**Background**

Materials laboratories measure how ceramics, glasses and metals grow and shrink with heat. A small instrument maker wants to offer them a bench push-rod dilatometer: a furnace heats the sample, and a rod carries its change of length to a gauge. One technician runs it and changes samples several times a week. The sample's support is brittle, and a single knock stops work for days.

**Goals**

- Samples 5 mm in diameter and 10 to 25 mm long, heated to 1000 °C in nitrogen at 0.1 bar above the room.
- Range ±2.5 mm, resolution 1 µm, and a force on the sample that can be set from 0 to 1 N.
- A change of 5 K in the room shifts the reading by no more than 1 µm.
- From 1000 °C back to 50 °C within 90 minutes.
- The technician reaches the sample without working under hot parts, and no wrong move of the furnace can strike the sample's support.
- No powered part traps a hand with more than 150 N.

**Constraints**

- Bench place 300 mm wide and 750 mm deep, under a shelf 850 mm above the bench. There is 150 mm free on the left.
- At most 40 kg, so that two people can lift it.
- Touchable painted metal stays under the 80 °C of IEC 61010-1, in a room of up to 40 °C.
- The laboratory gives 230 V by an IEC C13 cord, nitrogen and compressed air in 6 mm tube, and a 9-pin serial cable.
- 40 instruments a year, at a factory cost of about 9,000 euros each.
- The maker is a sheet-metal and machining shop. It has no budget for moulds or casting tools, and it breaks the edges of large sheets by hand.

# The design

## What the sample and the bench ask for

Three loads size the instrument: up to 1 N on the sample, 0.1 bar of gas, and a furnace of about 2 kg that must come off a silica tube. The reading has to hold to a micron beside a 1000 °C heater, so gas and heat must bypass the parts that carry it.

## Getting the furnace off a silica tube

The holder tube ends 542 mm above the bench. The lowest part of the seated furnace is at 409 mm, so it must rise 133 mm before it can move aside.

| Choice | Alternative | Why it loses |
|---|---|---|
| Upright holder, furnace above | Lying holder | Head, holder and withdrawn furnace take about 610 mm. That exceeds the width; laid along the depth, they leave 140 mm behind them for electrics that fill 283 mm |
| Lift 150 mm, then swing 90° | Lift only | The furnace would hang 17 mm above the tube. Another 100 mm for a hand makes 860 mm, above the shelf |
| Swing by hand | Second motor | Motor, gear and sensor cost money and save one push |
| Force coil | Weights | Weights cannot set 0 to 1 N during a run |
| Zero setting by micrometer | Motor slide | It moves only when the sample's length changes |

## One column lifts, turns and carries the leads

A hollow 25 mm shaft is the only guide. It runs in two bronze bushes with centres 95 mm apart. If the furnace's seal sticks, the lift pulls on it with 290 N at most: 290 N × 0.12 m from screw to furnace = 35 N m, or 370 N on each bush, which is 0.7 MPa on 25 × 20 mm.

**Lift.** A Tr12×2 screw at 300 rpm gives 10 mm/s. Weight, friction and the stuck seal need 195 N. The 24 V gearmotor gives 0.36 N m upward: 2π × 0.26 × 0.36 / 0.002 = 294 N. The screw locks itself, so there is no brake. One second after the carriage leaves the lower limit switch, about 10 mm up and with the seal free, the controller must limit the upward current to 0.18 N m, or 147 N; this is not in the model yet. Downward the current is limited to 0.09 N m, or 74 N. Two angular-contact bearings take the thrust. A fork on a 12 mm rod, 59 mm from the column, holds the screw's torque with 6 N.

**Swing.** A disc on the shaft has a notch round a fixed rod. It clears the rod's tip after 148.5 mm of lift, when the furnace is 15.5 mm above the holder. Swung aside, the solid disc lies over the rod, so the furnace cannot come down in the wrong place. A sprung ball holds both ends.

## Pressing with a newton, reading a micron

Two bronze leaf springs, 0.15 mm thick, carry the core rod without friction. Their four arms, 42 mm free, give 0.12 N/mm. At 2.5 mm the stress is 3 × 110,000 × 0.15 × 2.5 / 42² = 70 MPa.

The coil gives 4.2 N/A. Rod weight (0.5 N), leaves (0.3 N) and sample (1 N) need 0.43 A, against 0.5 A available.

For samples of other lengths, the whole measuring carriage slides 20 mm on two 8 mm bars. Springs lift it against a collar on the micrometer's spindle. If the rod meets the sample early, the collar leaves its ball, and the silica bears only the springs' net force, 15 N at most.

## Gas and heat stay out of the loop

On the head's 120 mm floor, 0.1 bar makes 113 N. Through the two bars alone that would stretch the loop by 113 × 158 / (206,000 × 100) = 0.9 µm. So the floor hangs from the lid on two stays of its own, and only the micrometer's quill, with 3 N, still passes gas force to the bars.

With a 10 mm sample, the gauge's coil moves −0.43 µm/K and its core −0.46. Steel hangers and a titanium socket bring about this balance.

The head hangs 4 mm below the deck, spaced by phenolic laminate, and three stainless screws are the only metal across the gap. A foil heater holds the lid at 40 °C, and a thermistor beside the gauge corrects the rest. A water jacket would need another supply.

## A hot core in a touchable shell

The heater tube stands in 25 mm of microporous insulation inside a stainless can. A 7 mm air gap separates can and painted shell, and 48 vents at the back let air through it. For cooling, compressed air rises in the 3 mm between heater and protective tube and never meets the sample. A hard-wired cut-out opens the heater's contactor on over-temperature.

## Forty a year without moulds

| Pieces | Material | Process and what it asks |
|---|---|---|
| Covers, door, panels | DC01, 1.2 and 1.5 mm | Laser, bend, powder coat; edges brushed in the flat |
| Base plate | 5052, 6 mm | Laser, then drilled and reamed |
| Deck, lift plate, carriages, arm | 6061-T6 | Milled; seats that must agree are cut in one set-up |
| Furnace shell, neck, head's lid, walls and floor | 6061-T6 | Turned from tube or bar |
| Column shaft, rods, guide bars | Hardened shaft steel | Ground stock with worked ends |
| Core rod, rod socket | Titanium grade 2 | Turned; low expansion |
| Leaf springs | Phosphor bronze | Laser; dowel holes reamed in a stack |
| Magnet pot, pole piece | 11SMnPb30 | Turned, nickel plated |
| Heat breaks, switch cover | Phenolic laminate | Turned or milled |

Bought parts include motor, screw, bearings, gauge, micrometer, silica, heater ceramics, supplies and transformer.

## Leads, assembly and service

Two cables and the air hose run along the arm and down the 15 mm bore of the shaft. Below it they hang in a loop of 35 to 40 mm radius, which pays out the stroke. Clamps hold both ends, and a guard keeps the loop off the belt. Mains parts stand behind a steel bulkhead, all but the front switch and its cable; the boards stand in front of it.

Assembly goes upward: base and lift drive, then the deck with column and head, shaft, bulkhead, wiring, covers, neck and furnace. For service, the head's wall telescopes behind the door: the lower half slides 84 mm up, or the upper half 104 mm down. Arm and cabinet stay on.

## Check against the brief

- **Samples, 1000 °C, nitrogen:** lengths met, as 15 of the 20 mm travel are used. Heating and tightness to be tested.
- **Range and force:** range met, with stops at ±3 mm. The force needs 0.43 A of 0.5 A, but the coil's 4.2 N/A is an estimate, to be tested. At full force and stroke the 6 ohm coil gives off 1.1 W inside the head. What this adds to the reading in a long run is still to be worked out; if it is too much, magnet or coil must grow.
- **Resolution, 1 µm:** to be tested.
- **Room change:** to be tested. A 25 mm sample shortens the working spindle by 15 mm, which unbalances the loop to 0.14 µm/K, or 0.7 µm for 5 K. Near 40 °C the lid's heater can no longer regulate, so its set point must be raised, staying below its 72 °C fuse, and the drift worked out again.
- **Cooling:** to be tested; estimated at 70 minutes.
- **Access and knocks:** met by the swing and the notched disc.
- **Trapped hand:** missed upward. Downward, 74 N plus 39 N of weight is about 115 N; to be tested. Upward the drive can give 290 N, which leaves 290 − 39 = 251 N on a hand, against 150 N. Under the shelf 90 mm stay free, less than the 100 mm that ISO 13854 asks for a hand, and behind the open door the swing disc's hub rises to 2 mm below the column's sleeve. So the drive may have its full force only for the first 10 mm or so, while both gaps are still about 140 mm or more. Once the seal is free the lift needs only 195 − 100 = 95 N, and the controller must limit the drive to 147 N before release. Less the weight, a hand would then meet 147 − 39 = 108 N; to be tested in both places.
- **Bench place:** met with the door shut. 264 mm wide with hinges, 652 mm deep with fittings, 760 mm high when raised, and 127 mm to the left when swung. The margin is thin with the door open at 90°: it reaches 57 mm past the right side, and door and swung furnace together take 444 of the 450 mm, so the cabinet must stand about 20 mm into the free space on the left, which the buyer has yet to allow. The hinges stop the door only at 180°; it needs a stay that holds it at 90°.
- **Mass:** estimated at 32 to 35 kg; to be weighed.
- **Skin:** furnace shell and lid estimated at 65 to 70 °C in a 40 °C room, against 80 °C; to be tested. Seat ring and arm are still to be worked out.
- **Supplies:** met with a C14 inlet, 6 mm unions and a D-sub 9 socket.
- **Volume:** met in kind; no piece made in the shop needs a mould or casting tool.
- **Cost:** not costed; bought parts and shop hours must be summed against the 9,000 euros. Hand swing, hand zero setting, limit switches without an encoder, and bought drive parts serve it.

There is no separate emergency stop. The lift buttons must be held, and the power switch stops the heater and all drives.

design.py (build123d, millimetres) builds the pieces and their assembly, and ends with product, the parts list, where each made piece names the folder of its shop programs. Its other words: bodies: what moves as one, the first standing still; joins: how the copies of a body hold; joints: a tree, each at 0 in the pose drawn; after: joints that move first; holds_by: the pair that keeps a setting, or hand, or load; stops: copies that meet at the end of a range; couples: gears, screws, belts and cables; followers: pushed along until they touch; springs: their two ends; cables: drawn only; order: each copy with the way it comes from, and how far; show: about six seconds of the product at work; in_place: wound, tied or threaded where it sits; yearly: how many are made in a year; spec: the ratings, loads, sizes and flows of such a product; drives: what moves each axis; tools: tool points with their payload; unit: two parts of one bought reducer or screw. Part 1 of 5:

FILE: design.py
"""Vertical push-rod dilatometer: a furnace on a lifting, swinging arm, over a gas-tight measuring head."""

import math
from functools import cache

from build123d import *


UP, DOWN, LEFT, RIGHT, FRONT, BACK = (0, 0, 1), (0, 0, -1), (-1, 0, 0), (1, 0, 0), (0, -1, 0), (0, 1, 0)
PITCH = {2: 0.4, 2.5: 0.45, 3: 0.5, 4: 0.7, 5: 0.8, 6: 1, 8: 1.25}  # ISO metric coarse
CLEAR = {2: 2.4, 2.5: 2.9, 3: 3.4, 4: 4.5, 5: 5.5, 6: 6.6}  # ISO 273 medium
CLINCH_HOLE = {3: 4.2, 4: 5.4}
PRESS, BUSH_PLAY = 0.03, 0.07  # a bush over its H7 seat, and its free bore over the shaft: pressed in, it closes by 0.02
STUD_FLANGE = 0.8  # the foot of a weld stud
THIRDS, QUARTERS, DIAGONALS = (0, 120, 240), (0, 90, 180, 270), (45, 135, 225, 315)

# ---------------------------------------------------------------- cabinet (origin: the furnace axis, on the bench)
SHEET, CHASSIS_SHEET, BRACKET_SHEET = 1.2, 1.5, 2  # every bend has an inside radius of one thickness
COVER_EDGE = 0.3  # the cut edges of covers, door, panels and base plate are brushed to this radius in the flat; they are drawn square
HALF_WIDTH = 130
FOOT_H, BASE_T, DECK_T = 12, 6, 12
BASE_TOP = FOOT_H + BASE_T
DECK_Z = 342
DECK_TOP = DECK_Z + DECK_T
TOP_Z = DECK_TOP + SHEET
FRONT_Y, BEVEL, BEVEL_DEEP = -110, 18, 35
CREASE_Y = FRONT_Y + BEVEL_DEEP
BEVEL_ANGLE, BEVEL_LONG = math.degrees(math.atan2(BEVEL_DEEP, BEVEL)), math.hypot(BEVEL, BEVEL_DEEP)
SEAM_Y, SEAM_GAP, SILL_Z, SILL_GAP = -55, 4, 85.5, 2
CABINET_Y = (SEAM_Y + SEAM_GAP / 2, 233)
REAR_Y, REAR_TOP_Z, SLOPE_Y, SLOPE_Z = (239, 522), 455, 408, 355
NOSE_Y, NOSE_HALF, NOSE_Z = 146, 47, 357.5
COVER_LEG, COVER_LIP = 15, 20  # the weld seam on the right, and the lip over the rear panel
VENTS, VENT_PITCH, VENT_W, VENT_H, VENT_ROWS_Z = 16, 5, 3, 37, (388, 428)
WINDOW, WINDOW_AT, WINDOW_SUNK, PANEL_T = (84, 32), (50, 51), 4, 7
BUTTONS_X, BUTTON_Z, POWER_X = (22.5, 46), 49.5, 74
PANEL_STUDS_X = (WINDOW_AT[0] - 49, WINDOW_AT[0] + 49)  # welded on behind the fascia
SWITCH_COVER, SWITCH_COVER_SUNK, SWITCH_COVER_SCREWS = (33, 55, 36), 12, [(0, -22), (0, 22)]  # behind the power switch
SWITCH_COVER_FLOOR, POWER_TAGS_Y, CONNECTOR_X, CONNECTOR_THREAD, CONNECTOR_OUT, MAINS_PLUG_Z = 6, (-3.5, 3.5), -4, 16, 15, (6, 56)  # the mains plugs into that cover
BADGE, BADGE_AT = (34, 15), (-80, 34)
FEET = [(x, y) for x in (-96, 96) for y in (-70, 490)]
FEET += [(x, 205) for x in (-60, 60)]  # the middle pair halves the base plate's span
POSTS = [(x, y) for x in (-92, 92) for y in (-38, 198)]
POST_D, POST_THREAD = 20, 17
FITTED_D, FITTED_LONG, FITTED_SEAT = 8, 10, 5  # the posts' shoulder screws locate the deck over the base
LUG_X, LUG_W, LUG_H, CABINET_LUGS_Y, REAR_LUGS_Y = 117, 30, 24, (0, 185), (280, 460)
COVER_PIN_D, SIDE_SCREW_Z = 5, 33  # the covers drop on pins at the left and are screwed at the right
HINGE_X, HINGES_Z, HINGE_LEAF, HINGE_HOLES = HALF_WIDTH + 2, (130, 300), 2, (10, 12)
SIDE_INSIDE = HALF_WIDTH - SHEET
STRIP_T, STRIP_Y, STRIP_Z, RIB_SHEET = 5, (SEAM_Y - 18, SEAM_Y - 3), (90, 338), 2  # inside the door
HINGE_POST, HINGE_POST_TOP, HINGE_POST_SCREWS = (15, 30), 325, [(0, -9), (0, 9)]
HINGE_POST_AT = (SIDE_INSIDE - HINGE_POST[0] / 2, CABINET_Y[0] + HINGE_POST[1] / 2)
HATCH, HATCH_AT, HATCH_SCREWS = (160, 250), (115, 185), [(u, v) for u in (-90, 90) for v in (-105, 105)]  # in the right side
CATCH_X, CATCH_Z, CATCH_LONG = -69, 322, 13
CATCH_Y = FRONT_Y + SHEET + CATCH_LONG
CATCH_SCREWS = [(CATCH_X - 6, -46), (CATCH_X + 6, -46)]
COVER_SCREW = (-58, 99)
REAR_SCREWS_X, REAR_SCREWS_Z = (-90, 90), 342

# ---------------------------------------------------------------- electrics
BULKHEAD_Y, CHASSIS_HALF = 245, 128
BULKHEAD_TOP_SCREWS, BULKHEAD_FOOT_SCREWS = [(x, 219) for x in (-60, 60)], [(x, 232) for x in (-100, 0, 100)]
REAR_PANEL_Y, REAR_PANEL_TOP = REAR_Y[1] - SHEET, 350
REAR_PANEL_SCREWS = [(x, 509) for x in (-65, 65)]
GROMMETS = {"furnace": (-58, 250), "air": (-95, 250), "gas": (108, 120), "mains": (75, 37), "lift": (100, 90), "control": (100, 150), "signal": (100, 247)}
BOARD, BOARD_T, BOARD_HOLES = (100, 80), 1.6, [(u, v) for u in (-45.5, 45.5) for v in (-35.5, 35.5)]
BOARD_X, BOARD_Y, BOARDS_Z = 20, BULKHEAD_Y - 8, {"lift": 90, "control": 185, "signal": 280}
PLUG_PITCH, PLUG_ROW, PLUG_H, PLUG_WAYS = 2.5, 33, 10, (2, 3, 4, 9, 10, 12)  # JST XH
PLUGS = {  # board: reference: (ways, place along the row, row)
    "lift": {"J1": (2, 32, -1), "J2": (2, -32, -1), "J3": (4, -2, -1), "J4": (2, -32, 1), "J5": (3, -18, -1), "J6": (2, 18, -1), "J7": (3, 30, 1), "J8": (9, 0, 1), "J9": (4, -20, 1), "J10": (2, 19, 1)},
    "control": {"J1": (9, 0, -1), "J2": (4, -27, -1), "J4": (10, 0, 1), "J5": (2, 18, -1), "J6": (3, 31, -1)},
    "signal": {"J1": (2, 32, -1), "J2": (10, 0, -1), "J3": (12, -12.5, 1)},
}
SUPPLIES = {24: ((10, 190), (99, 97, 30), 55), 15: ((10, 285), (79, 51, 28), 55)}  # volts: place, size, screw pitch
TRANSFORMER_AT, TRANSFORMER = (0, 420), (160, 70)
UNITS_Y, UNIT_SCREWS = 308, 26
THYRISTOR_X, CONTACTOR_X, TERMINALS_X = -55, 5, 62
THYRISTOR_H, SINK_H, CONTACTOR_H, TERMINALS_H, UNIT_FOOT = 85, 62, 58, 20, 3
EARTH_POINTS = {(-92, 368): (90,), (-100, 425): (270, 90), (100, 10): (270, 180, 90), (-95, 280): (270, 0, 90)}  # place: the way each lug points; the first is the inlet's alone
LUG_T, LUG_REACH = 0.8, {3: 5.2, 4: 7}
LOOP_CLAMP_AT, LOOP_Y, LOOP_Z = (GROMMETS["furnace"][0], 200), 228, 67
LOOP_CLAMP, LOOP_CLAMP_T, LOOP_CAP_T, LOOP_CLAMP_SCREWS = (40, 10), BULKHEAD_Y - CHASSIS_SHEET - LOOP_Y, 8, [(-14, 0), (14, 0)]
COLUMN_CABLES = {  # diameter; place across the arm's clamp; radius and angle in the shaft's bore; radius of the loop; place across the loop clamp
    "heater": (7, 0, (2.8, 180), 40, 0), "thermocouples": (4.5, -7.5, (4.1, -58), 35, 8), "air": (4, 16, (4.3, 58), 35, -7.5)}
COLUMN_TWIST, GRIP = 130, 0.08  # the lay of the three in the shaft, and the part of its diameter by which a clamp squeezes a cable
MAINS_D, MAINS_CLAMP_AT, MAINS_CLAMP_T, MAINS_CLAMP_SCREWS = 6.5, (GROMMETS["mains"][0], 170), 8, [(-8, 0), (8, 0)]
VALVE_AT, VALVE, VALVE_COIL, VALVE_BARB, VALVE_SCREWS, AIR_UNION_AT = (GROMMETS["air"][0], 190), (24, 36, 20), (20, 28), 8, [(-7, 0), (7, 0)], (GROMMETS["air"][0], 140)
INLET_AT, BREAKER_AT, SERIAL_AT, GAS_AT = (70, 160), (25, 160), (70, 215), [(95, 120), (95, 85)]
INLET_SCREWS, SERIAL_SCREWS = 20, 12.5  # half pitches: IEC 60320 C14 flange, D-sub 9
SERIAL_WINDOW, JACK_THREAD = (20.5, 11.4), (2.85, 0.635)  # IEC 60807-3 shell E, mounted from behind; 4-40 UNC
AIR_INLETS, AIR_INLET_PITCH, AIR_INLET_Z = 20, 10, 285
FAN, FAN_T, FAN_HOLES, FAN_Y, FAN_Z = 80, 25, 71.5, 178, 408
FAN_BRACKET_SCREWS = [(x, 193) for x in (-25, 25)]

# ---------------------------------------------------------------- lift and swing (about the column)
COLUMN_XY = (-84, 112)
ARM_LENGTH, ARM_ANGLE = math.hypot(*COLUMN_XY), math.degrees(math.atan2(-COLUMN_XY[1], -COLUMN_XY[0]))
LIFT, SWING, LEAD = 150, 90, 2
SLEEVE_D, SLEEVE_Z, SLEEVE_FLANGE, SLEEVE_PCD = 48, (272, 392), 8, 59
SHAFT_D, SHAFT_BORE, JOURNAL_D, SHAFT_Z, JOURNAL_TOP = 25, 15, 22, (69, 419), 120
BUSH_D, BUSH_LONG, WIPER_T = 32, 20, 5
MOUTH_D, MOUTH_SEAT, FUNNEL_D, FUNNEL_DEEP = 19, 4, 17, 12  # the shaft's upper mouth
LIFT_PLATE_Z, LIFT_PLATE_T = 44, 18
LIFT_PLATE_TOP = LIFT_PLATE_Z + LIFT_PLATE_T
LIFT_SPACERS = [(22, -39), (134, -39), (133, 44), (86, 44)]
LIFT_PINS, LIFT_PIN_D = [(10, -40), (110, 44)], 6  # dowels between base and lift plate
LIFT_PIN_SEAT, LIFT_PIN_SLOT, LIFT_PIN_LEAD = LIFT_PIN_D + 0.02, 8, 0.5  # a hole for the first, and a slot for the second
LIFT_PIN_ANGLE = math.degrees(math.atan2(LIFT_PINS[1][1] - LIFT_PINS[0][1], LIFT_PINS[1][0] - LIFT_PINS[0][0]))
GUARD_X, GUARD_Y, GUARD_SCREWS = -62, (84, 140), [(-53, 92), (-53, 132)]  # about the product's origin
SCREW_AT, ROD_AT, TORQUE_ROD_AT, BELT_CENTRES = (42, 0), (0, -30), (50, -32), 60
MOTOR_AT = (SCREW_AT[0] + BELT_CENTRES, 0)
MOTOR_D, MOTOR_LONG, MOTOR_PCD, MOTOR_PLATE_T = 42, 110, 31, 3
MOTOR_PLATE_SCREWS, MOTOR_SLOT = [(u, v) for u in (-18, 18) for v in (-27, 27)], (9, 5)
PULLEY_Z, PULLEY_D, BELT_W = 24, 18.3, 6  # HTD 3M, 20 teeth
BEARING_D, BEARING_W, CAP_PCD, CAP_T = 22, 7, 30, 3  # 708A
GUIDE_ROD_D, GUIDE_ROD_Z, TORQUE_ROD_TOP = 12, (50, 249), 350
CARRIAGE_Z, CARRIAGE_T, NUT_PCD, OVERRUN = 78, 22, 26, 2
LEAD_SCREW_D, NUT_D, NUT_SHOULDER, NUT_FLOAT = 12, 18, 5, 0.5  # the nut floats on shoulder screws
ROD_HOLE, FORK_T, FORK_SCREWS = 12.5, 6, [(44.5, -7.5), (44.5, 7.5)]
FORK_R, FORK_ANGLE = math.hypot(*TORQUE_ROD_AT), math.degrees(math.atan2(*TORQUE_ROD_AT[::-1]))
CARRIAGE_TOP = CARRIAGE_Z + CARRIAGE_T
DISC_Z, DISC_D, DISC_T, DISC_HUB = CARRIAGE_TOP + 0.5, 70, 8, 40
DETENT_R, DETENT_ANGLE, STOP_PIN_ANGLE, DIMPLE_D, BALL_D = 27, 150, 30, 5, 6
BALL_Z = DISC_Z + DIMPLE_D / 2 - BALL_D / math.sqrt(2)
BALL_SEAT_Z = BALL_Z - math.sqrt((BALL_D / 2) ** 2 - 2.1 ** 2)  # where it lies in its spring
DISC_SCREW_Z, FLAT_DEEP, COLLAR_T, END_FLOAT = 114, 1, 8, 0.2
RAIL_X, RAIL_Y, RAIL_SPAN, RAIL_TOP = 50, 31.5, (29, 65), 275
RAIL_SCREWS = [(RAIL_X + u, LIFT_PLATE_Z + LIFT_PLATE_T / 2) for u in (-8, 8)]
SWITCH, SWITCH_HOLES, PLUNGER_OUT = (20, 6.4, 10), 9.5, 5.5
PLUNGER_TRIP, PLUNGER_TRAVEL = 1, 4  # 1 is left when the carriage meets a hard stop
SWITCHES_Z = (CARRIAGE_Z + PLUNGER_TRIP - PLUNGER_OUT, CARRIAGE_TOP + LIFT - PLUNGER_TRIP + PLUNGER_OUT)

# ---------------------------------------------------------------- arm (x from the column toward the furnace) and furnace
ARM_Z, ARM_W, ARM_H, ARM_X, ARM_EDGE, ARM_WALL = 401, 46, 35, (-18, 82), 5, 2.5
ARM_BAR_T, TONGUE_T, TONGUE_END = 20, 14, 103
ARM_COVER_SCREW, ARM_CLAMP_X, ARM_SCREW_Z = (47, 9), 19, 9
ARM_SCREWS = [(ARM_LENGTH - 43, y) for y in (-14, 14)]
TERMINAL_AT, TERMINAL, TERMINAL_PITCH, ARM_PLUG_LONG, WIRES_Z = (55, -2), (16, 30, 12), 9, 14, 429.5
CABLE_CLAMP_X, CABLE_CLAMP, CABLE_CLAMP_SCREWS = 38, (10, 40, 6), [(0, -14.5), (0, 9)]
CABLES_Z = ARM_Z + ARM_BAR_T + CABLE_CLAMP[2]
FURNACE_D, SEAT_Z, SEAT_T, FURNACE_SEAM_Z, FURNACE_TOP = 114, 418, 17, 444, 610
SEAT_RECESS_D, SEAT_FLOOR, SEAT_SCREW_Z, NOTCH_Y = 96, 9, 13, (-14, 20)
FURNACE_Z = SEAT_Z + SEAT_T
SHELL_SEAT_D, SHELL_SEAT, SHELL_EDGE, FLUE_EDGE = 111.2, 5, 0.3, 0.5  # bored at both ends; rims, vents and the flue's hole have their edges broken
SHELL_T, LID_LIP, SHELL_SCREW_Z, SHELL_SCREW_ANGLES = 2, 1.5, 567, (30, 150, 270)
LEG_R, SHELL_SHOULDER, SHELL_HOLE, LID_T, LID_SPACER = 53.5, 4, 5, 3, (12, 3)
FLUE_ANGLE, FLUE_Z, FLUE_D, FLUE_BORE, FLUE_SPAN, FLUE_HOLE = 60, 592, 8, 6, (4, 54), 11  # at the back
JACKET_HOLE, JACKET_ROWS_Z, JACKET_ANGLES = 6, (454, 463, 590, 599), [FLUE_ANGLE + 10 * k for k in range(-6, 7) if k]  # vents at the back
TUBE_D, TUBE_Z, TUBE_GLAND, TUBE_COLLAR_PCD, TUBE_COLLAR_T = 28, (420, 560), (31.4, 2.8), 46, 3
NECK_SEAT_D, SEAT_SPIGOT, SEAT_GROOVE = 32, 9, (27.6, 3, 6.3)  # the ring's spigot in the neck, with its groove's diameter and edges
CAN_D, CAN_T, CAN_LID_T, CAN_Z, CAN_SCREW_Z, CAN_SCREW_ANGLES = 96, 0.8, 2.5, (448, 602), 452, (60, 180, 300)
CAN_SEAT_D, BASE_RIM_Z, INSULATION_D, INSULATION_BORE, CAN_LEAD = 93.6, 456, 93, 43, 1.5  # room and lead-in for a rolled can
HEATER_D, HEATER_BORE, HEATER_Z, WINDING_Z, TOP_PLUG_FLANGE, FELT = 40, 34, (466, 584), (474, 580), 3, (36, 3)
AIR_ELBOW_AT, AIR_ELBOW, AIR_BARB, AIR_BORE, AIR_DUCT_D, AIR_DUCT_SLOPE = (-30, 16), (7, 12), (7, 9), 2.5, 4, 27  # the barb's length, and its depth under the floor
HEATER_TAILS, FURNACE_COUPLES, FURNACE_EARTH = [(-23.5, y) for y in (-6.5, 6.5)], [(-17, -17), (-4, -23.5)], (-35, 0)
TAIL_TOPS, TAIL_SLEEVE_D, COUPLE_D = (WINDING_Z[0] + 3, WINDING_Z[1]), 4, 3
FURNACE_FLOOR_Z, COUPLE_HEAD, TAIL_Z, HEATER_BLOCK, HEATER_BLOCK_AT = 440, 3, 433, (12, 22, 9), (-24, 0)

# ---------------------------------------------------------------- neck and measuring head (about the furnace axis)
FLANGE_D, FLANGE_TOP, FLANGE_PCD, SPIGOT_D, THROAT_D = 86, 367, 72, 40, 26
NECK_D, NECK_Z, NECK_CORE, RIBS, RIB_T, RIB_PITCH = 62, 370, 50, 8, 3.9, 6.3
NECK_THREAD, NECK_THREAD_TOP = 36, 380  # M36x1.5
OUTLET_ANGLE, OUTLET_Z, OUTLET_R, HOSE_D = -52, 363.5, 53, 3
CORD_PRESSED, CORD_GROOVE = 1.6, 2.8  # O-rings of 2 mm cord
HEAD_D, HEAD_SLIDE_D, HEAD_BORE, HEAD_RELIEF, HEAD_SPIGOT, LID_Z = 135, 128, 120, 1, 12, 318  # the sleeve slides on the can
BRIDGE_Z, BRIDGE_TOP, BRIDGE_HALF, BRIDGE_TONGUE = 148, 160, (52, 12), (15, -50)
QUILL_D, QUILL_FOOT_Z, QUILL_FLANGE, QUILL_PLAY, STEM_SCREW_Z = 20, 127, (24, 2), 0.4, 4.5
FLOOR_T, FLOOR_HIGH, FLOOR_DISH_D, STAY_D, STAY_SUNK, STAYS = 9, 18, 108, 10, 2, [(34, 34), (-34, -34)]
FLOOR_Z, LID_RECESS_Z, HEAD_GAP, PILOT_D, HEAD_SPACER = 136, 336, 4, 46, (10, 5)  # no metal but three screws bridges the gap under the deck
LID_TOP = DECK_Z - HEAD_GAP
HEAD_CAN_Z, HEAD_SLEEVE_Z = (FLOOR_Z, 234), (220, LID_TOP)
LID_SEAL_Z, CAN_SEAL_Z, FLOOR_SEAL_Z, QUILL_SEAL_Z = LID_Z + 5.5, HEAD_CAN_Z[1] - 6, FLOOR_Z + 13.5, FLOOR_Z + FLOOR_T / 2
HEAD_HEATER, HEAD_HEATER_POD, HEAD_HEATER_ANGLE = (76, 50, 0.4), (11, 12, 2.6), 65
FLOOR_SCREW_Z, SLEEVE_SCREW_Z, HEAD_CAN_ANGLES = FLOOR_Z + FLOOR_T / 2, LID_TOP - 4, (245, 295)  # behind the door
LID_PCD, LID_ANGLES = 108, (90, 210, 330)
FEEDTHROUGH_AT, GAS_INLET_AT, MICROMETER_AT, ANVIL_AT = (36, -28), (0, 42), (0, -36), (0, -28)
HOLDER_D, HOLDER_Z, HOLDER_END, CAP_THREAD, CAP_Z = 14, (322, 542), 3, 24, (327, 392)  # M24x1.5
HOLDER_BORE, SAMPLE_D, SAMPLE_LONG, PUSH_ROD_D, PLATEN_D = 12, 5, 10, 4, 7
SAMPLE_COUPLE_AT, COUPLE_FOOT_Y, COUPLE_NOTCH, COUPLE_PINS = (0, 5.2), 7.5, 5, {(-1.1, 7.6): 0.8, (1.1, 7.6): 1}
COUPLE_SOCKET_T, COUPLE_SOCKET_SCREWS = 5, [(-7, 11), (7, 11)]
CAP_WAIST, CAP_KNURL = 19, 21  # the gas passes down outside them
SAMPLE_Z = HOLDER_Z[1] - HOLDER_END - SAMPLE_LONG
BAR_D, BARS, BAR_SUNK, BAR_BUSH = 8, [(-44, 0), (44, 0)], 4, (12, 12)
ZERO_TRAVEL, RETURN_PRELOAD, MICROMETER_PITCH, PROBE_TRAVEL, PROBE_STOP = 20, 38, 0.5, 2.5, 3
SLIDE_Z, SLIDE_H, SLIDE_FRONT, LVDT_D, GUIDE_RING_T, GUIDE_RING_BORE = 233, 54, -14, 20, 6, 4.5
SLIDE_SCREWS = [(0, z) for z in (GUIDE_RING_T / 2, SLIDE_H / 2, SLIDE_H - GUIDE_RING_T / 2)]
SLIDE_TOP = SLIDE_Z + SLIDE_H
LEAD_SLOT, THERMISTOR_AT = (6, 4, 14), (14, 33)  # the way in for the LVDT's lead: place, width, depth
HEAD_TERMINAL_AT, HEAD_TERMINAL_T, HEAD_TERMINAL_SCREWS = (30, 22), 8, [(-9.5, 0), (9.5, 0)]  # on the carriage's front
YOKE_T, LEAF_T, LEAF_W, LEAF_X, LEAF_SPAN, LEAF_CLAMP, LEAF_CLAMP_T = 4, 0.15, 6, 10, 50, 8, 1.5
LEAF_TAB, LEAF_PIN_X, LEAF_SCREW_X, LEAF_PIN_D = 10, 7.5, 12, 2.5
PAD_H = PROBE_STOP + YOKE_T
LEAVES_Z = (SLIDE_Z - PAD_H, SLIDE_TOP + PAD_H)
CORE_ROD_D, SOCKET_Z, SOCKET_STEP, SOCKET_TOP, PUSH_ROD_Z, ROD_PLUNGER_Z = 4, LEAVES_Z[1], 313, 326, 305, 308
SOCKET_D, SOCKET_FLATS = 9, (8, 6)
HANGERS, MAGNET_PLATE_Z, MAGNET_PLATE_T, ANVIL_BALL, ANVIL_OUT = [(-28, 0), (28, 0)], BRIDGE_TOP + ZERO_TRAVEL, 6, 5, 1.5
POT_Z = MAGNET_PLATE_Z + MAGNET_PLATE_T
POT_D, POT_H, POT_FLOOR, MAGNET, POT_SCREWS = 42, 24, 6, (22, 12), [(-17.5, 0), (17.5, 0)]
FORMER_Z, WINDING_AT, WINDING_ROOM = 197, (3.5, 16.5), 0.2  # the former's cheeks, and the room between each and the winding
STEM_D, STEM_LONG, SPINDLE_D = 10, 12, 6.5  # micrometer head
SPINDLE_COLLAR, SPINDLE_COLLAR_Z = (22, 6), POT_Z + ANVIL_OUT
# The measuring loop balances, in micrometres a kelvin from the holder's seat. The LVDT's coil: bars -1.91, bridge -0.19, quill -0.19, spindle and ball 0.59, plate 0.08, steel hangers 0.55,
# carriage 0.64, in all -0.43. Its core: silica -0.01, titanium socket -0.10, yoke -0.09, core rod -0.26, in all -0.46. The lid, through which all of the furnace's heat would come, is held at 40 C,
# and a thermistor beside the coil corrects what is left. The gas presses on floor and stays, outside the loop: 0.1 bar puts only 3 N on the quill, which is 0.03 micrometres.


# ================================================================ places
def polar(r, angle):
    return r * math.cos(math.radians(angle)), r * math.sin(math.radians(angle))


def circle(d, angles):
    return [polar(d / 2, a) for a in angles]


def at(x, y, z, way=UP):
    """A place whose z axis points the given way: out of a hole, toward a screw's head."""
    return Location(Plane((x, y, z), x_dir=RIGHT if abs(way[0]) < 1e-6 else Vector(UP).cross(Vector(way)), z_dir=way))


def level(points, z, way=UP, frame=Location()):
    return [frame * at(x, y, z, way) for x, y in points]


def wall(points, y, way=FRONT):
    return [at(x, y, z, way) for x, z in points]


def side(points, x, way=RIGHT):
    return [at(x, y, z, way) for y, z in points]


def radial(r, angles, z, frame=Location()):
    return [frame * at(*polar(r, a), z, (*polar(1, a), 0)) for a in angles]


def about(centre, points):
    return [(centre[0] + u, centre[1] + v) for u, v in points]


COLUMN = Pos(*COLUMN_XY)
ARM = COLUMN * Rot(0, 0, ARM_ANGLE)
FURNACE = Rot(0, 0, ARM_ANGLE)
FORK, FLUE = Rot(0, 0, FORK_ANGLE), Rot(0, 0, FLUE_ANGLE)
HINGE_POST_PLACE = Pos(*HINGE_POST_AT, BASE_TOP)
BOARDS = {name: at(BOARD_X, BOARD_Y, z, FRONT) for name, z in BOARDS_Z.items()}
LIMITS = [COLUMN * at(RAIL_X, RAIL_Y - SWITCH[1] / 2, z, way) for z, way in zip(SWITCHES_Z, (UP, DOWN))]
LIMIT_SCREWS = [(RAIL_X + s * SWITCH_HOLES / 2, z - way * 7) for z, way in zip(SWITCHES_Z, (1, -1)) for s in (-1, 1)]
LUGS, BRACKETS = ([(s * LUG_X, y) for y in CABINET_LUGS_Y + REAR_LUGS_Y] for s in (-1, 1))
SIDE_HOLES = [(y, SIDE_SCREW_Z) for _, y in BRACKETS]
MAINS_CLAMP_HOLES, VALVE_HOLES = about(MAINS_CLAMP_AT, MAINS_CLAMP_SCREWS), about(VALVE_AT, VALVE_SCREWS)
TERMINAL_HOLES, CABLE_CLAMP_HOLES = about(TERMINAL_AT, [(0, -TERMINAL_PITCH / 2), (0, TERMINAL_PITCH / 2)]), about((CABLE_CLAMP_X, 0), CABLE_CLAMP_SCREWS)
UNIT_HOLES = [(x, UNITS_Y + s * UNIT_SCREWS) for x in (THYRISTOR_X, CONTACTOR_X, TERMINALS_X) for s in (-1, 1)]
STANDOFFS = [(BOARD_X + u, z + v) for z in BOARDS_Z.values() for u, v in BOARD_HOLES]
SUPPLY_SCREWS = [(x + s * pitch / 2, z) for (x, z), _, pitch in SUPPLIES.values() for s in (-1, 1)]
FAN_SCREWS = about((0, FAN_Z), [(u * FAN_HOLES / 2, v * FAN_HOLES / 2) for u in (-1, 1) for v in (-1, 1)])
INLET_HOLES = about(INLET_AT, [(-INLET_SCREWS, 0), (INLET_SCREWS, 0)])
SERIAL_HOLES = about(SERIAL_AT, [(-SERIAL_SCREWS, 0), (SERIAL_SCREWS, 0)])
HATCH_HOLES = about(HATCH_AT, HATCH_SCREWS)
LOOP_CLAMP_HOLES = about(LOOP_CLAMP_AT, LOOP_CLAMP_SCREWS)
LEAF_ENDS, LEAF_PINS, LEAF_SCREWS = ([(s * x, y) for y in (0, LEAF_SPAN) for s in (-1, 1)] for x in (LEAF_X, LEAF_PIN_X, LEAF_SCREW_X))
HEAD_TERMINAL_HOLES = about(HEAD_TERMINAL_AT, HEAD_TERMINAL_SCREWS)


def hinge_holes(leaf, x):
    """The hinge screws on the door (leaf -1) or on the cabinet (leaf 1)."""
    return side([(SEAM_Y + leaf * HINGE_HOLES[0], z + s * HINGE_HOLES[1]) for z in HINGES_Z for s in (-1, 1)], x)


def plug_places(ways):
    return [BOARDS[board] * Pos(u, row * PLUG_ROW, BOARD_T) for board, plugs in PLUGS.items() for n, u, row in plugs.values() if n == ways]


# ================================================================ features
ON, UNDER = (Align.CENTER, Align.CENTER, Align.MIN), (Align.CENTER, Align.CENTER, Align.MAX)


def half_section(*corners, edge=0.5):
    """The sketch of a turned piece from (diameter, z) corners. Square outside corners get a chamfer: edge, or a third number."""
    points = [Vector(c[0] / 2, c[1]) for c in corners]
    sense = sum(a.cross(b).Z for a, b in zip(points, points[1:] + points[:1]))
    outline = []
    for k, p in enumerate(points):
        before, after = points[k - 1] - p, points[(k + 1) % len(points)] - p
        square = abs(before.dot(after)) < 1e-6 and after.cross(before).Z * sense > 0 and p.X > 0
        size = corners[k][2] if len(corners[k]) > 2 else edge * (square and min(before.length, after.length) > 2.4 * edge)
        outline += [p + before.normalized() * size, p + after.normalized() * size] if size else [p]
    with BuildSketch(Plane.XZ) as sketch:
        Polygon(*(outline if sense > 0 else outline[::-1]), align=None)
    return sketch.sketch


def ring_section(outside, bore, long, edge=0.5):
    return half_section((bore, 0), (outside, 0), (outside, long), (bore, long), edge=edge)


def block(x, y, z, r=0, mode=Mode.ADD):
    """A block over three spans, with upright corners of radius r."""
    with BuildSketch(Plane((sum(x) / 2, sum(y) / 2, min(z)))) as sketch:
        size = abs(x[1] - x[0]), abs(y[1] - y[0])
        RectangleRounded(*size, r) if r else Rectangle(*size)
    extrude(sketch.sketch, amount=abs(z[1] - z[0]), mode=mode)


def boss(places, d, high):
    with Locations(*places):
        Cylinder(d / 2, high, align=ON)


def drill(places, d, deep, lead=0):
    """Holes below the places; lead is the chamfer at the mouth."""
    with Locations(*places):
        Cylinder(d / 2, deep, align=UNDER, mode=Mode.SUBTRACT)
        if lead:
            Cone(d / 2, d / 2 + lead, lead, align=UNDER, mode=Mode.SUBTRACT)


def blind(places, d, deep, lead=0):
    """Holes that end in the point of a 140 degree drill."""
    drill(places, d, deep, lead)
    with Locations(*(p * Pos(0, 0, -deep) for p in places)):
        Cone(0, d / 2, d / 2 * math.tan(math.radians(20)), align=UNDER, mode=Mode.SUBTRACT)


def tap(places, m, deep):
    """Blind threads, with three pitches of tapping hole below them."""
    drill(places, m, deep)
    blind(places, m - PITCH[m], deep + 3 * PITCH[m])


def counterbore(places, m, deep, sunk, d=None):
    drill(places, CLEAR[m], deep)
    drill(places, d or {3: 6.5, 4: 8, 5: 10, 6: 11}[m], sunk)


def countersink(places, m, deep):
    """For ISO 10642 heads, 2.24 d across."""
    drill(places, CLEAR[m], deep, lead=(2.24 * m - CLEAR[m]) / 2)


def window(places, w, h, deep, r=0):
    """Rectangular cut-outs below the places; with r = None, slots with round ends."""
    with BuildSketch(*(Plane(p) for p in places)) as sketch:
        if r is None:
            SlotOverall(max(w, h), min(w, h), rotation=90 * (h > w))
        else:
            RectangleRounded(w, h, r) if r else Rectangle(w, h)
    extrude(sketch.sketch, amount=-deep, mode=Mode.SUBTRACT)


def flat(on, t, *corners):
    """One flat of a sheet piece, t thick on the inner side of its outer face. on is that face's plane, or a flange that an earlier flat gave.
    The corners run clockwise along the sharp outer edges; a third number is the angle of a bend on the edge that starts there.
    A flange's last edge is its root. Gives the new flanges, each with x along its root and y away from it."""
    plane, root = on if isinstance(on, tuple) else (on, 0)
    points = [Vector(*c[:2]) for c in corners]
    angles = [c[2] if len(c) > 2 else 0 for c in corners]
    ways = [(b - a).normalized() for a, b in zip(points, points[1:] + points[:1])]
    setbacks = [2 * t * math.tan(math.radians(a / 2)) for a in angles[:-1] + [angles[-1] or root]]
    inner = [p + (ways[k - 1] * setbacks[k] - ways[k] * setbacks[k - 1]) / ways[k - 1].cross(ways[k]).Z for k, p in enumerate(points)]
    with BuildSketch(plane) as sketch:
        Polygon(*inner[::-1], align=None)
    extrude(sketch.sketch, amount=t, dir=plane.z_dir)
    flanges = []
    for k, angle in enumerate(angles):
        if angle:
            a, b = plane.from_local_coords(inner[k]), plane.from_local_coords(inner[(k + 1) % len(inner)])
            along, up = (b - a).normalized(), plane.z_dir
            revolve(Face(Wire.make_polygon([a, b, b + up * t, a + up * t])), Axis(a + up * 2 * t, along), angle)
            flanges.append((Plane(plane.from_local_coords(points[k]), x_dir=along, z_dir=up.rotate(Axis((0, 0, 0), along), angle)), angle))
    return flanges


def leg(flange, t, wide, long, short=0):
    """A plain rectangular flange on a root that is wide long, cut short at both ends."""
    flat(flange, t, (short, 0), (short, long), (wide - short, long), (wide - short, 0))


def facing_front(y):
    """The plane of an outer face that looks to the front: x runs to the left, y up."""
    return Plane((0, y, 0), x_dir=LEFT, z_dir=BACK)


def facing_back(y):
    return Plane((0, y, 0), x_dir=RIGHT, z_dir=FRONT)


def facing_up(z):
    """The plane of an outer face that looks up: x runs to the left, y to the back."""
    return Plane((0, 0, z), x_dir=LEFT, z_dir=DOWN)


# ================================================================ covers (about the product's origin)
def make_cabinet_cover():
    """Top and left side in one. The side runs on under the door to the fascia."""
    front, rear = CABINET_Y
    long, high, sill = rear - front, TOP_Z - FOOT_H, TOP_Z - SILL_Z
    with BuildPart() as part:
        right, left = flat(facing_up(TOP_Z), SHEET, (-HALF_WIDTH, front, 90), (-HALF_WIDTH, rear), (HALF_WIDTH, rear, 90), (HALF_WIDTH, front))
        leg(right, SHEET, long, COVER_LEG)
        flat(left, SHEET, (0, 0), (0, high), (rear - CREASE_Y, high), (rear - CREASE_Y, sill), (long, sill), (long, 0))
        drill([at(0, 0, TOP_Z)], FLANGE_D + 1, SHEET)
        drill([at(*COLUMN_XY, TOP_Z)], SLEEVE_D + 1, SHEET)
        drill([at(*COVER_SCREW, TOP_Z)], CLEAR[3], SHEET)
        drill([at(*polar(OUTLET_R, OUTLET_ANGLE), TOP_Z)], 5, SHEET)
        drill(level(FAN_BRACKET_SCREWS, TOP_Z), CLEAR[4], SHEET)
    return part.part


def make_cabinet_side():
    front, rear = CABINET_Y
    top = TOP_Z - COVER_LEG
    with BuildPart() as part:
        with BuildSketch(Plane.YZ.offset(SIDE_INSIDE)):
            Polygon((CREASE_Y, FOOT_H), (rear, FOOT_H), (rear, top), (front, top), (front, SILL_Z), (CREASE_Y, SILL_Z), align=None)
        extrude(amount=SHEET)
        drill(hinge_holes(1, HALF_WIDTH), CLEAR[3], SHEET)
        window(side([HATCH_AT], HALF_WIDTH), *HATCH, SHEET, 8)
        drill(side(HATCH_HOLES, HALF_WIDTH), CLINCH_HOLE[4], SHEET)
        drill(side(SIDE_HOLES[:2], HALF_WIDTH), CLEAR[4], SHEET)
    return part.part


def make_service_panel():
    """Opens the way to boards, belt, motor and limit switches while arm and cabinet stay on."""
    with BuildPart() as part:
        block((-HATCH[0] / 2 - 18, HATCH[0] / 2 + 18), (-HATCH[1] / 2 - 8, HATCH[1] / 2 + 8), (0, SHEET), 5)
        drill(level(HATCH_SCREWS, SHEET), CLEAR[4], SHEET)
    return part.part


def make_fascia():
    half, high = HALF_WIDTH - BEVEL, SILL_Z - FOOT_H
    with BuildPart() as part:
        for flange in flat(facing_front(FRONT_Y), SHEET, (-half, FOOT_H, BEVEL_ANGLE), (-half, SILL_Z), (half, SILL_Z, BEVEL_ANGLE), (half, FOOT_H)):
            leg(flange, SHEET, high, BEVEL_LONG - 0.55)
        window(wall([WINDOW_AT], FRONT_Y), *WINDOW, SHEET, 0.5)
    return part.part


def make_door():  # the mitres lap, with a relief for the brake
    """A bevelled pan. The top flanges lap over the side flanges, and the mitres are welded."""
    half, low, top, lap = HALF_WIDTH - BEVEL, SILL_Z + SILL_GAP, TOP_Z - BEVEL, 1.4
    high, turn, back = top - low, 90 - BEVEL_ANGLE, SEAM_Y - SEAM_GAP / 2 - CREASE_Y
    with BuildPart() as part:
        right, upper, left = flat(facing_front(FRONT_Y), SHEET, (-half, low, BEVEL_ANGLE), (-half, top, BEVEL_ANGLE), (half, top, BEVEL_ANGLE), (half, low))
        [rim] = flat(upper, SHEET, (0, 0), (-BEVEL, BEVEL_LONG, turn), (2 * half + BEVEL, BEVEL_LONG), (2 * half, 0))
        leg(rim, SHEET, 2 * HALF_WIDTH, back + SEAM_GAP - 0.5)
        [rim] = flat(right, SHEET, (0, 0), (0, BEVEL_LONG, turn), (high + BEVEL - lap, BEVEL_LONG), (high - lap, 0))
        leg(rim, SHEET, high + BEVEL - lap, back)
        [rim] = flat(left, SHEET, (lap, 0), (lap - BEVEL, BEVEL_LONG, turn), (high, BEVEL_LONG), (high, 0))
        leg(rim, SHEET, high + BEVEL - lap, back)
        drill(hinge_holes(-1, HALF_WIDTH), CLEAR[3], SHEET)
    return part.part


def make_rear_cover():  # the corners of the nose have a gap for the brake
    """Top, left side, rear slope and the three walls of the nose. Its corners are welded."""
    (front, rear), fall, nose = REAR_Y, REAR_TOP_Z - SLOPE_Z, REAR_TOP_Z - NOSE_Z
    run, long, high = rear - SLOPE_Y, SLOPE_Y - front, REAR_TOP_Z - FOOT_H
    slope, cheek, inset = math.degrees(math.atan2(fall, run)), math.hypot(HALF_WIDTH - NOSE_HALF, front - NOSE_Y), SHEET + 0.1
    with BuildPart() as part:
        right, back, left, left_cheek, face, right_cheek = flat(
            facing_up(REAR_TOP_Z), SHEET, (-HALF_WIDTH, front, 90), (-HALF_WIDTH, SLOPE_Y, slope), (HALF_WIDTH, SLOPE_Y, 90),
            (HALF_WIDTH, front, 90), (NOSE_HALF, NOSE_Y, 90), (-NOSE_HALF, NOSE_Y, 90))
        flat(right, SHEET, (0, 0), (0, COVER_LEG), (long + COVER_LEG * run / fall, COVER_LEG), (long, 0))
        flat(left, SHEET, (0, 0), (-run, fall), (-run, high), (long, high), (long, 0))
        [lip] = flat(back, SHEET, (inset, 0), (inset, math.hypot(run, fall), 90 - slope), (2 * HALF_WIDTH - inset, math.hypot(run, fall)), (2 * HALF_WIDTH - inset, 0))
        leg(lip, SHEET, 2 * (HALF_WIDTH - inset), COVER_LIP)
        leg(left_cheek, SHEET, cheek, nose, 0.9)
        leg(right_cheek, SHEET, cheek, nose, 0.9)
        leg(face, SHEET, 2 * NOSE_HALF, nose, 0.2)
        window(wall([((k - (VENTS - 1) / 2) * VENT_PITCH, z) for z in VENT_ROWS_Z for k in range(VENTS)], NOSE_Y), VENT_W, VENT_H, SHEET, None)
        drill(wall([(x, REAR_SCREWS_Z) for x in REAR_SCREWS_X], rear, BACK), CLEAR[4], SHEET)
    return part.part


def make_rear_side():
    (front, rear), top = REAR_Y, REAR_TOP_Z - COVER_LEG
    corner = SLOPE_Y + COVER_LEG * (rear - SLOPE_Y) / (REAR_TOP_Z - SLOPE_Z)
    with BuildPart() as part:
        with BuildSketch(Plane.YZ.offset(SIDE_INSIDE)):
            Polygon((front, FOOT_H), (rear, FOOT_H), (rear, SLOPE_Z), (corner, top), (front, top), align=None)
        extrude(amount=SHEET)
        drill(side(SIDE_HOLES[2:], HALF_WIDTH), CLEAR[4], SHEET)
    return part.part


def cover_angle():
    reach = SIDE_INSIDE - LUG_X
    [up] = flat(Plane.XY, BRACKET_SHEET, (-7, -LUG_W / 2), (-7, LUG_W / 2), (reach, LUG_W / 2, 90), (reach, -LUG_W / 2))
    leg(up, BRACKET_SHEET, LUG_W, LUG_H)


def make_cover_lug():  # spot welded inside the covers
    """Drops over a pin of the base plate."""
    with BuildPart() as part:
        cover_angle()
        drill([at(0, 0, BRACKET_SHEET)], COVER_PIN_D + 0.4, BRACKET_SHEET)
    return part.part


def make_cover_bracket():
    """Stays on the base plate, and takes a screw through a cover's right side."""
    with BuildPart() as part:
        cover_angle()
        drill([at(0, 0, BRACKET_SHEET)], CLEAR[4], BRACKET_SHEET)
        drill(side([(0, SIDE_SCREW_Z - BASE_TOP)], SIDE_INSIDE - LUG_X), CLINCH_HOLE[4], BRACKET_SHEET)
    return part.part


def make_door_strip():
    """Plug welded inside the door's right edge; it takes the hinges' screws."""
    with BuildPart() as part:
        block((SIDE_INSIDE - STRIP_T, SIDE_INSIDE), STRIP_Y, STRIP_Z)
        fillet(part.edges().filter_by(Axis.X), 2)
        drill(hinge_holes(-1, SIDE_INSIDE), 3, STRIP_T)  # M3
    return part.part


def make_door_rib():
    """Leads a hinge's moment from the strip into the door's front."""
    front, strip = FRONT_Y + SHEET, SIDE_INSIDE - STRIP_T
    with BuildPart() as part:
        with BuildSketch() as plan:
            Polygon((-100, front), (109, front), (strip, -80), (strip, STRIP_Y[1]), (108, STRIP_Y[1]), (80, -85), (-100, -98), align=None)
            fillet(plan.vertices(), 2)
        extrude(amount=RIB_SHEET)
    return part.part


def make_hinge_post():
    """Stands on the base behind the cabinet's side, and carries the door."""
    with BuildPart() as part:
        Box(*HINGE_POST, HINGE_POST_TOP - BASE_TOP, align=ON)
        tap(level(HINGE_POST_SCREWS, 0, DOWN), 5, 12)
        tap([HINGE_POST_PLACE.inverse() * place for place in hinge_holes(1, SIDE_INSIDE)], 3, 8)
    return part.part


def make_switch_panel():
    """Lies behind the fascia's window; z points to the front."""
    with BuildPart() as part:
        block((-55, 55), (-26, 26), (-PANEL_T, 0), 3)
        window([at(0, 0, 0)], WINDOW[0] + 1, WINDOW[1] + 1, WINDOW_SUNK, 2.5)
        drill(level([(x - WINDOW_AT[0], BUTTON_Z - WINDOW_AT[1]) for x in BUTTONS_X], 0), 10.2, PANEL_T)
        drill([at(POWER_X - WINDOW_AT[0], BUTTON_Z - WINDOW_AT[1], 0)], 16.2, PANEL_T)
        drill(level([(x - WINDOW_AT[0], 0) for x in PANEL_STUDS_X], 0), CLEAR[3], PANEL_T)
        drill(level([(x - WINDOW_AT[0], 0) for x in PANEL_STUDS_X], 0), 5, STUD_FLANGE + 0.4)
        drill(level(about((POWER_X - WINDOW_AT[0], BUTTON_Z - WINDOW_AT[1]), SWITCH_COVER_SCREWS), 0), 3, PANEL_T)  # M3
    return part.part


def make_switch_cover():
    """Screwed over the power switch's live tags, so that only a tool bares them. The mains plugs into its floor; z points to the back."""
    wide, long, high = SWITCH_COVER
    with BuildPart() as part:
        block((-wide / 2, wide / 2), (-long / 2, long / 2), (0, high), 14)
        drill([at(0, 0, 0, DOWN)], wide - 4, high - SWITCH_COVER_FLOOR)
        drill([at(CONNECTOR_X, 0, high)], CONNECTOR_THREAD, SWITCH_COVER_FLOOR)  # M16x1.5
        counterbore(level(SWITCH_COVER_SCREWS, high), 3, high, SWITCH_COVER_SUNK)
    return part.part


def make_badge():
    with BuildPart() as part:
        with BuildSketch():
            RectangleRounded(*BADGE, 1)
        extrude(amount=0.8)
    return part.part


# ================================================================ chassis
def make_base_plate():
    half, front = HALF_WIDTH - 2, FRONT_Y + 2
    with BuildPart() as part:
        with BuildSketch() as plan:
            Polygon((BEVEL - half, front), (half - BEVEL, front), (half, front + BEVEL_DEEP), (half, REAR_PANEL_Y), (-half, REAR_PANEL_Y), (-half, front + BEVEL_DEEP), align=None)
            fillet(plan.vertices(), 3)
        extrude(amount=BASE_T)
        drill(level(FEET, BASE_T), 8, BASE_T)  # M8
        drill([at(*TRANSFORMER_AT, BASE_T)], 9, BASE_T)
        drill(level(about(MOTOR_AT, circle(MOTOR_PCD, DIAGONALS)), BASE_T, UP, COLUMN), 9, BASE_T)  # for the key, under the motor's screws
        drill(level(about(HINGE_POST_AT, HINGE_POST_SCREWS), BASE_T), CLEAR[5], BASE_T)
        drill(level(about(COLUMN_XY, LIFT_SPACERS), BASE_T), 5, BASE_T)  # M5
        drill(level(UNIT_HOLES + list(EARTH_POINTS) + BRACKETS + GUARD_SCREWS, BASE_T), 4, BASE_T)  # M4
        drill(level(MAINS_CLAMP_HOLES, BASE_T), 3, BASE_T)  # M3
        drill(level(POSTS, BASE_T), FITTED_D + 0.02, BASE_T)
        drill(level(LIFT_PINS, BASE_T, UP, COLUMN), LIFT_PIN_D - 0.03, BASE_T)
        drill(level(LUGS, BASE_T), COVER_PIN_D - 0.03, BASE_T)
        drill(level(BULKHEAD_FOOT_SCREWS + REAR_PANEL_SCREWS, BASE_T), CLEAR[4], BASE_T)
    return part.part

def make_post():
    long = DECK_Z - BASE_TOP
    with BuildPart() as part:
        revolve(ring_section(POST_D, 0, long), Axis.Z)
        tap([at(0, 0, long), at(0, 0, 0, DOWN)], 6, POST_THREAD)
        drill([at(0, 0, long), at(0, 0, 0, DOWN)], FITTED_D + 0.02, FITTED_SEAT, 0.3)
    return part.part


def make_deck():
    """Both bores are cut in one set-up: they keep the column parallel to the holder. The front edge lies behind the door's rim, and steps back for the power switch's connector, which passes it with the cabinet."""
    (x, y), front = COLUMN_XY, CABINET_Y[0] + 1
    with BuildPart() as part:
        with BuildSketch() as plan:
            Polygon((-106, front), (-20, front), (0, -49), (106, -49), (106, 228), (-106, 228), (-106, y + 46), (x - 38, y + 30), (x - 38, y - 30), (-106, y - 46), align=None)
            fillet(plan.vertices(), 10)
        extrude(amount=DECK_T)
        drill([at(0, 0, DECK_T)], PILOT_D, DECK_T, 0.5)
        drill([at(x, y, DECK_T)], SLEEVE_D, DECK_T, 0.5)
        drill([COLUMN * at(*TORQUE_ROD_AT, DECK_T)], GUIDE_ROD_D + 0.05, DECK_T)
        window([Rot(0, 0, OUTLET_ANGLE) * at(OUTLET_R + 11, 0, DECK_T)], 30, 7, DECK_T, None)  # the gas outlet's hose
        drill(level(POSTS, DECK_T), FITTED_D + 0.02, DECK_T)
        drill(level(POSTS, DECK_T), 14, DECK_T - BASE_T)
        counterbore(level(circle(LID_PCD, LID_ANGLES), DECK_T), 5, DECK_T, 6)
        counterbore(level(BULKHEAD_TOP_SCREWS, DECK_T), 4, DECK_T, 5)
        drill(level(circle(FLANGE_PCD, QUARTERS) + about(COLUMN_XY, circle(SLEEVE_PCD, DIAGONALS)) + CATCH_SCREWS + FAN_BRACKET_SCREWS, DECK_T), 4, DECK_T)  # M4
        tap([at(*COVER_SCREW, DECK_T)], 3, 6)
    return part.part


def make_bulkhead():
    """Parts the measuring side from the mains side. Its side flanges back the gap between the covers."""
    t, high = CHASSIS_SHEET, DECK_Z - BASE_TOP
    with BuildPart() as part:
        left, top, right, foot = flat(facing_back(BULKHEAD_Y), t, (-CHASSIS_HALF, BASE_TOP, 90), (-CHASSIS_HALF, DECK_Z, 90), (CHASSIS_HALF, DECK_Z, 90), (CHASSIS_HALF, BASE_TOP, 90))
        leg(left, t, high, 20, 2 * t)
        leg(right, t, high, 20, 2 * t)
        leg(top, t, 2 * CHASSIS_HALF, 34, 2 * t)
        leg(foot, t, 2 * CHASSIS_HALF, 21, 2 * t)
        drill(level(BULKHEAD_TOP_SCREWS, DECK_Z) + level(BULKHEAD_FOOT_SCREWS, BASE_TOP, DOWN), CLINCH_HOLE[4], t)
        drill(wall(STANDOFFS, BULKHEAD_Y, BACK), CLINCH_HOLE[3], t)
        drill(wall(SUPPLY_SCREWS + LOOP_CLAMP_HOLES + VALVE_HOLES, BULKHEAD_Y, BACK), CLEAR[3], t)
        drill(wall(GROMMETS.values(), BULKHEAD_Y, BACK), 18, t)
    return part.part


def make_rear_panel():
    t, y, high = CHASSIS_SHEET, REAR_PANEL_Y, REAR_PANEL_TOP - BASE_TOP
    with BuildPart() as part:
        left, right, foot = flat(facing_back(y), t, (-CHASSIS_HALF, BASE_TOP, 90), (-CHASSIS_HALF, REAR_PANEL_TOP), (CHASSIS_HALF, REAR_PANEL_TOP, 90), (CHASSIS_HALF, BASE_TOP, 90))
        flat(left, t, (2 * t, 0), (2 * t, 15), (high, 15), (high, 0))
        flat(right, t, (0, 0), (0, 15), (high - 2 * t, 15), (high - 2 * t, 0))
        leg(foot, t, 2 * CHASSIS_HALF, 19, 2 * t)
        drill(level(REAR_PANEL_SCREWS, BASE_TOP, DOWN) + wall([(x, REAR_SCREWS_Z) for x in REAR_SCREWS_X], y, BACK), CLINCH_HOLE[4], t)
        window(wall([INLET_AT], y, BACK), 29, 22, t, 3)  # IEC 60320 C14
        window(wall([SERIAL_AT], y, BACK), *SERIAL_WINDOW, t, 2)  # D-sub 9, with the notches for its jack posts
        window(wall([SERIAL_AT], y, BACK), 2 * SERIAL_SCREWS + 3.1, 3.1, t, None)
        drill(wall(INLET_HOLES, y, BACK), CLEAR[3], t)
        drill(wall([BREAKER_AT, *GAS_AT, AIR_UNION_AT], y, BACK), 12.2, t)
        window(wall([((k - (AIR_INLETS - 1) / 2) * AIR_INLET_PITCH, AIR_INLET_Z) for k in range(AIR_INLETS)], y, BACK), 4, 60, t, None)
    return part.part


def make_fan_bracket():
    t, half = CHASSIS_SHEET, FAN / 2 + 3
    with BuildPart() as part:
        [foot] = flat(facing_front(FAN_Y), t, (-half, TOP_Z), (-half, FAN_Z + half), (half, FAN_Z + half), (half, TOP_Z, 90))
        leg(foot, t, 2 * half, 23)
        drill(wall([(0, FAN_Z)], FAN_Y), FAN - 4, t)
        drill(wall(FAN_SCREWS, FAN_Y), CLINCH_HOLE[4], t)
        drill(level(FAN_BRACKET_SCREWS, TOP_Z, DOWN), CLEAR[4], t)
    return part.part


def make_catch_bracket():
    t = BRACKET_SHEET
    with BuildPart() as part:
        [top] = flat(facing_front(CATCH_Y), t, (-CATCH_X - 12, CATCH_Z - 9), (-CATCH_X - 12, DECK_Z, 90), (-CATCH_X + 12, DECK_Z), (-CATCH_X + 12, CATCH_Z - 9))
        leg(top, t, 24, CATCH_SCREWS[0][1] + 6.5 - CATCH_Y)
        drill(wall([(CATCH_X, CATCH_Z)], CATCH_Y) + level(CATCH_SCREWS, DECK_Z), CLEAR[4], t)
    return part.part


def make_belt_guard():
    """A fence between the belt and the loop of the furnace's cables."""
    t, (front, rear) = CHASSIS_SHEET, GUARD_Y
    with BuildPart() as part:
        [fence] = flat(Plane.XY.offset(BASE_TOP), t, (GUARD_X, front, 90), (GUARD_X, rear), (GUARD_X + 16, rear), (GUARD_X + 16, front))
        leg(fence, t, rear - front, LIFT_PLATE_Z - BASE_TOP - 2)
        drill(level(GUARD_SCREWS, BASE_TOP + t), CLEAR[4], t)
    return part.part


def make_board():
    """The bare board; all three have this outline."""
    with BuildPart() as part:
        with BuildSketch():
            RectangleRounded(*BOARD, 2)
            with Locations(*BOARD_HOLES):
                Circle(1.6, mode=Mode.SUBTRACT)
        extrude(amount=BOARD_T)
    return part.part


# ================================================================ lift and swing
def make_column_sleeve():
    """z = 0 is the underside of the deck. The seats of the bushes are H7."""
    low, top = (z - DECK_Z for z in SLEEVE_Z)
    upper, lower, waist = top - WIPER_T - BUSH_LONG, low + BUSH_LONG, SHAFT_D + 3
    with BuildPart() as part:
        revolve(half_section(
            (BUSH_D, low), (44, low), (44, -SLEEVE_FLANGE), (70, -SLEEVE_FLANGE), (70, 0), (SLEEVE_D - 0.04, 0), (SLEEVE_D - 0.04, DECK_T), (SLEEVE_D - 0.4, DECK_T + 1),
            (SLEEVE_D - 0.4, top), (BUSH_D, top), (BUSH_D, upper), (waist, upper, 0), (waist, lower, 0), (BUSH_D, lower)), Axis.Z)
        drill(level(circle(SLEEVE_PCD, DIAGONALS), 0), CLEAR[4], SLEEVE_FLANGE)
    return part.part


def make_lift_shaft():
    """Hollow, for the furnace's leads, which fan out in its upper mouth. The flats take the set screws of the arm and of the swing disc."""
    low, top = SHAFT_Z
    long, shoulder = top - low, JOURNAL_TOP - low
    with BuildPart() as part:
        revolve(half_section(
            (SHAFT_BORE, 0, 1), (JOURNAL_D, 0), (JOURNAL_D, shoulder), (SHAFT_D, shoulder), (SHAFT_D, long, 1), (MOUTH_D, long), (MOUTH_D, long - MOUTH_SEAT),
            (FUNNEL_D, long - MOUTH_SEAT), (SHAFT_BORE, long - FUNNEL_DEEP)), Axis.Z)
        for d, z in ((JOURNAL_D, DISC_SCREW_Z), (SHAFT_D, ARM_Z + ARM_SCREW_Z)):
            block((-d, d), (-d, FLAT_DEEP - d / 2), (z - low - 4.5, z - low + 4.5), mode=Mode.SUBTRACT)
    return part.part


def make_lift_plate():
    """One dowel locates it, in a reamed hole. The other only keeps it from turning, in a slot that points at the first."""
    t, (hole, slot) = LIFT_PLATE_T, LIFT_PINS
    with BuildPart() as part:
        with BuildSketch() as plan:
            Polygon((-13, -46), (142, -46), (142, 54), (76, 54), (76, RAIL_Y), (20, RAIL_Y), (20, -18), (-13, -18), align=None)
            fillet(plan.vertices(), 9)
        extrude(amount=t)
        drill([at(*SCREW_AT, t)], BEARING_D, 2 * BEARING_W, 0.5)
        drill([at(*SCREW_AT, t)], BEARING_D - 3, t)
        drill(level([ROD_AT, TORQUE_ROD_AT], t), GUIDE_ROD_D, LIFT_PLATE_TOP - GUIDE_ROD_Z[0], 0.5)
        drill(level([ROD_AT, TORQUE_ROD_AT], t), CLEAR[5], t)
        drill(level(LIFT_SPACERS, t), CLEAR[5], t)
        drill([at(*hole, 0, DOWN)], LIFT_PIN_SEAT, t, LIFT_PIN_LEAD)
        window([at(*slot, t) * Rot(0, 0, LIFT_PIN_ANGLE)], LIFT_PIN_SLOT, LIFT_PIN_SEAT, t, None)
        chamfer(part.edges(Select.LAST).group_by(Axis.Z)[0], LIFT_PIN_LEAD)
        drill([at(*MOTOR_AT, t)], MOTOR_D + 6, t)
        tap(level(about(SCREW_AT, circle(CAP_PCD, THIRDS)), t), 3, 7)
        tap(wall(about((0, -LIFT_PLATE_Z), RAIL_SCREWS), RAIL_Y, BACK), 4, 9)
        window(level(about(MOTOR_AT, MOTOR_PLATE_SCREWS), t), *MOTOR_SLOT, t, None)  # they set the belt's tension, from above
    return part.part


def make_lift_spacer():
    with BuildPart() as part:
        revolve(ring_section(12, CLEAR[5], LIFT_PLATE_Z - BASE_TOP), Axis.Z)
    return part.part


def make_motor_plate():
    t = MOTOR_PLATE_T
    with BuildPart() as part:
        block((-27, 27), (-34, 34), (0, t), 4)
        drill([at(0, 0, t)], 16.3, t)
        drill(level(circle(MOTOR_PCD, DIAGONALS), t), CLEAR[3], t)
        drill(level(MOTOR_PLATE_SCREWS, t), CLINCH_HOLE[4], t)
    return part.part


def make_bearing_cap():
    with BuildPart() as part:
        block((-19.5, 19.5), (-19.5, 19.5), (0, CAP_T), 19)
        drill([at(0, 0, CAP_T)], BEARING_D - 3, CAP_T)
        drill(level(circle(CAP_PCD, THIRDS), CAP_T), CLEAR[3], CAP_T)
    return part.part


def make_bearing_spacer():
    with BuildPart() as part:
        revolve(ring_section(12, 8.1, LIFT_PLATE_T - 2 * BEARING_W, 0.3), Axis.Z)
    return part.part


def upright_rod(top):
    long = top - GUIDE_ROD_Z[0]
    with BuildPart() as part:
        revolve(half_section((0, 0), (GUIDE_ROD_D, 0), (GUIDE_ROD_D, long, 1.5), (0, long)), Axis.Z)
        tap([at(0, 0, 0, DOWN)], 5, 12)
    return part.part


def make_guide_rod():
    """Locks the swing until the disc rises past its tip; it runs free in the carriage, which backs it only under a push."""
    return upright_rod(GUIDE_ROD_Z[1])


def make_torque_rod():
    """Held by lift plate and deck, it keeps the carriage from turning, through the fork."""
    return upright_rod(TORQUE_ROD_TOP)


def make_stop_collar():  # the lower hard stop
    long = CARRIAGE_Z - OVERRUN - LIFT_PLATE_TOP
    with BuildPart() as part:
        revolve(ring_section(22, GUIDE_ROD_D + 0.05, long), Axis.Z)
        drill(radial(11, [270], long / 2), 4, 11)  # M4
    return part.part


def make_shaft_collar():  # keeps the shaft in the carriage
    with BuildPart() as part:
        revolve(ring_section(32, JOURNAL_D + 0.05, COLLAR_T), Axis.Z)
        drill(radial(16, [270], COLLAR_T / 2), 4, 16)  # M4
    return part.part
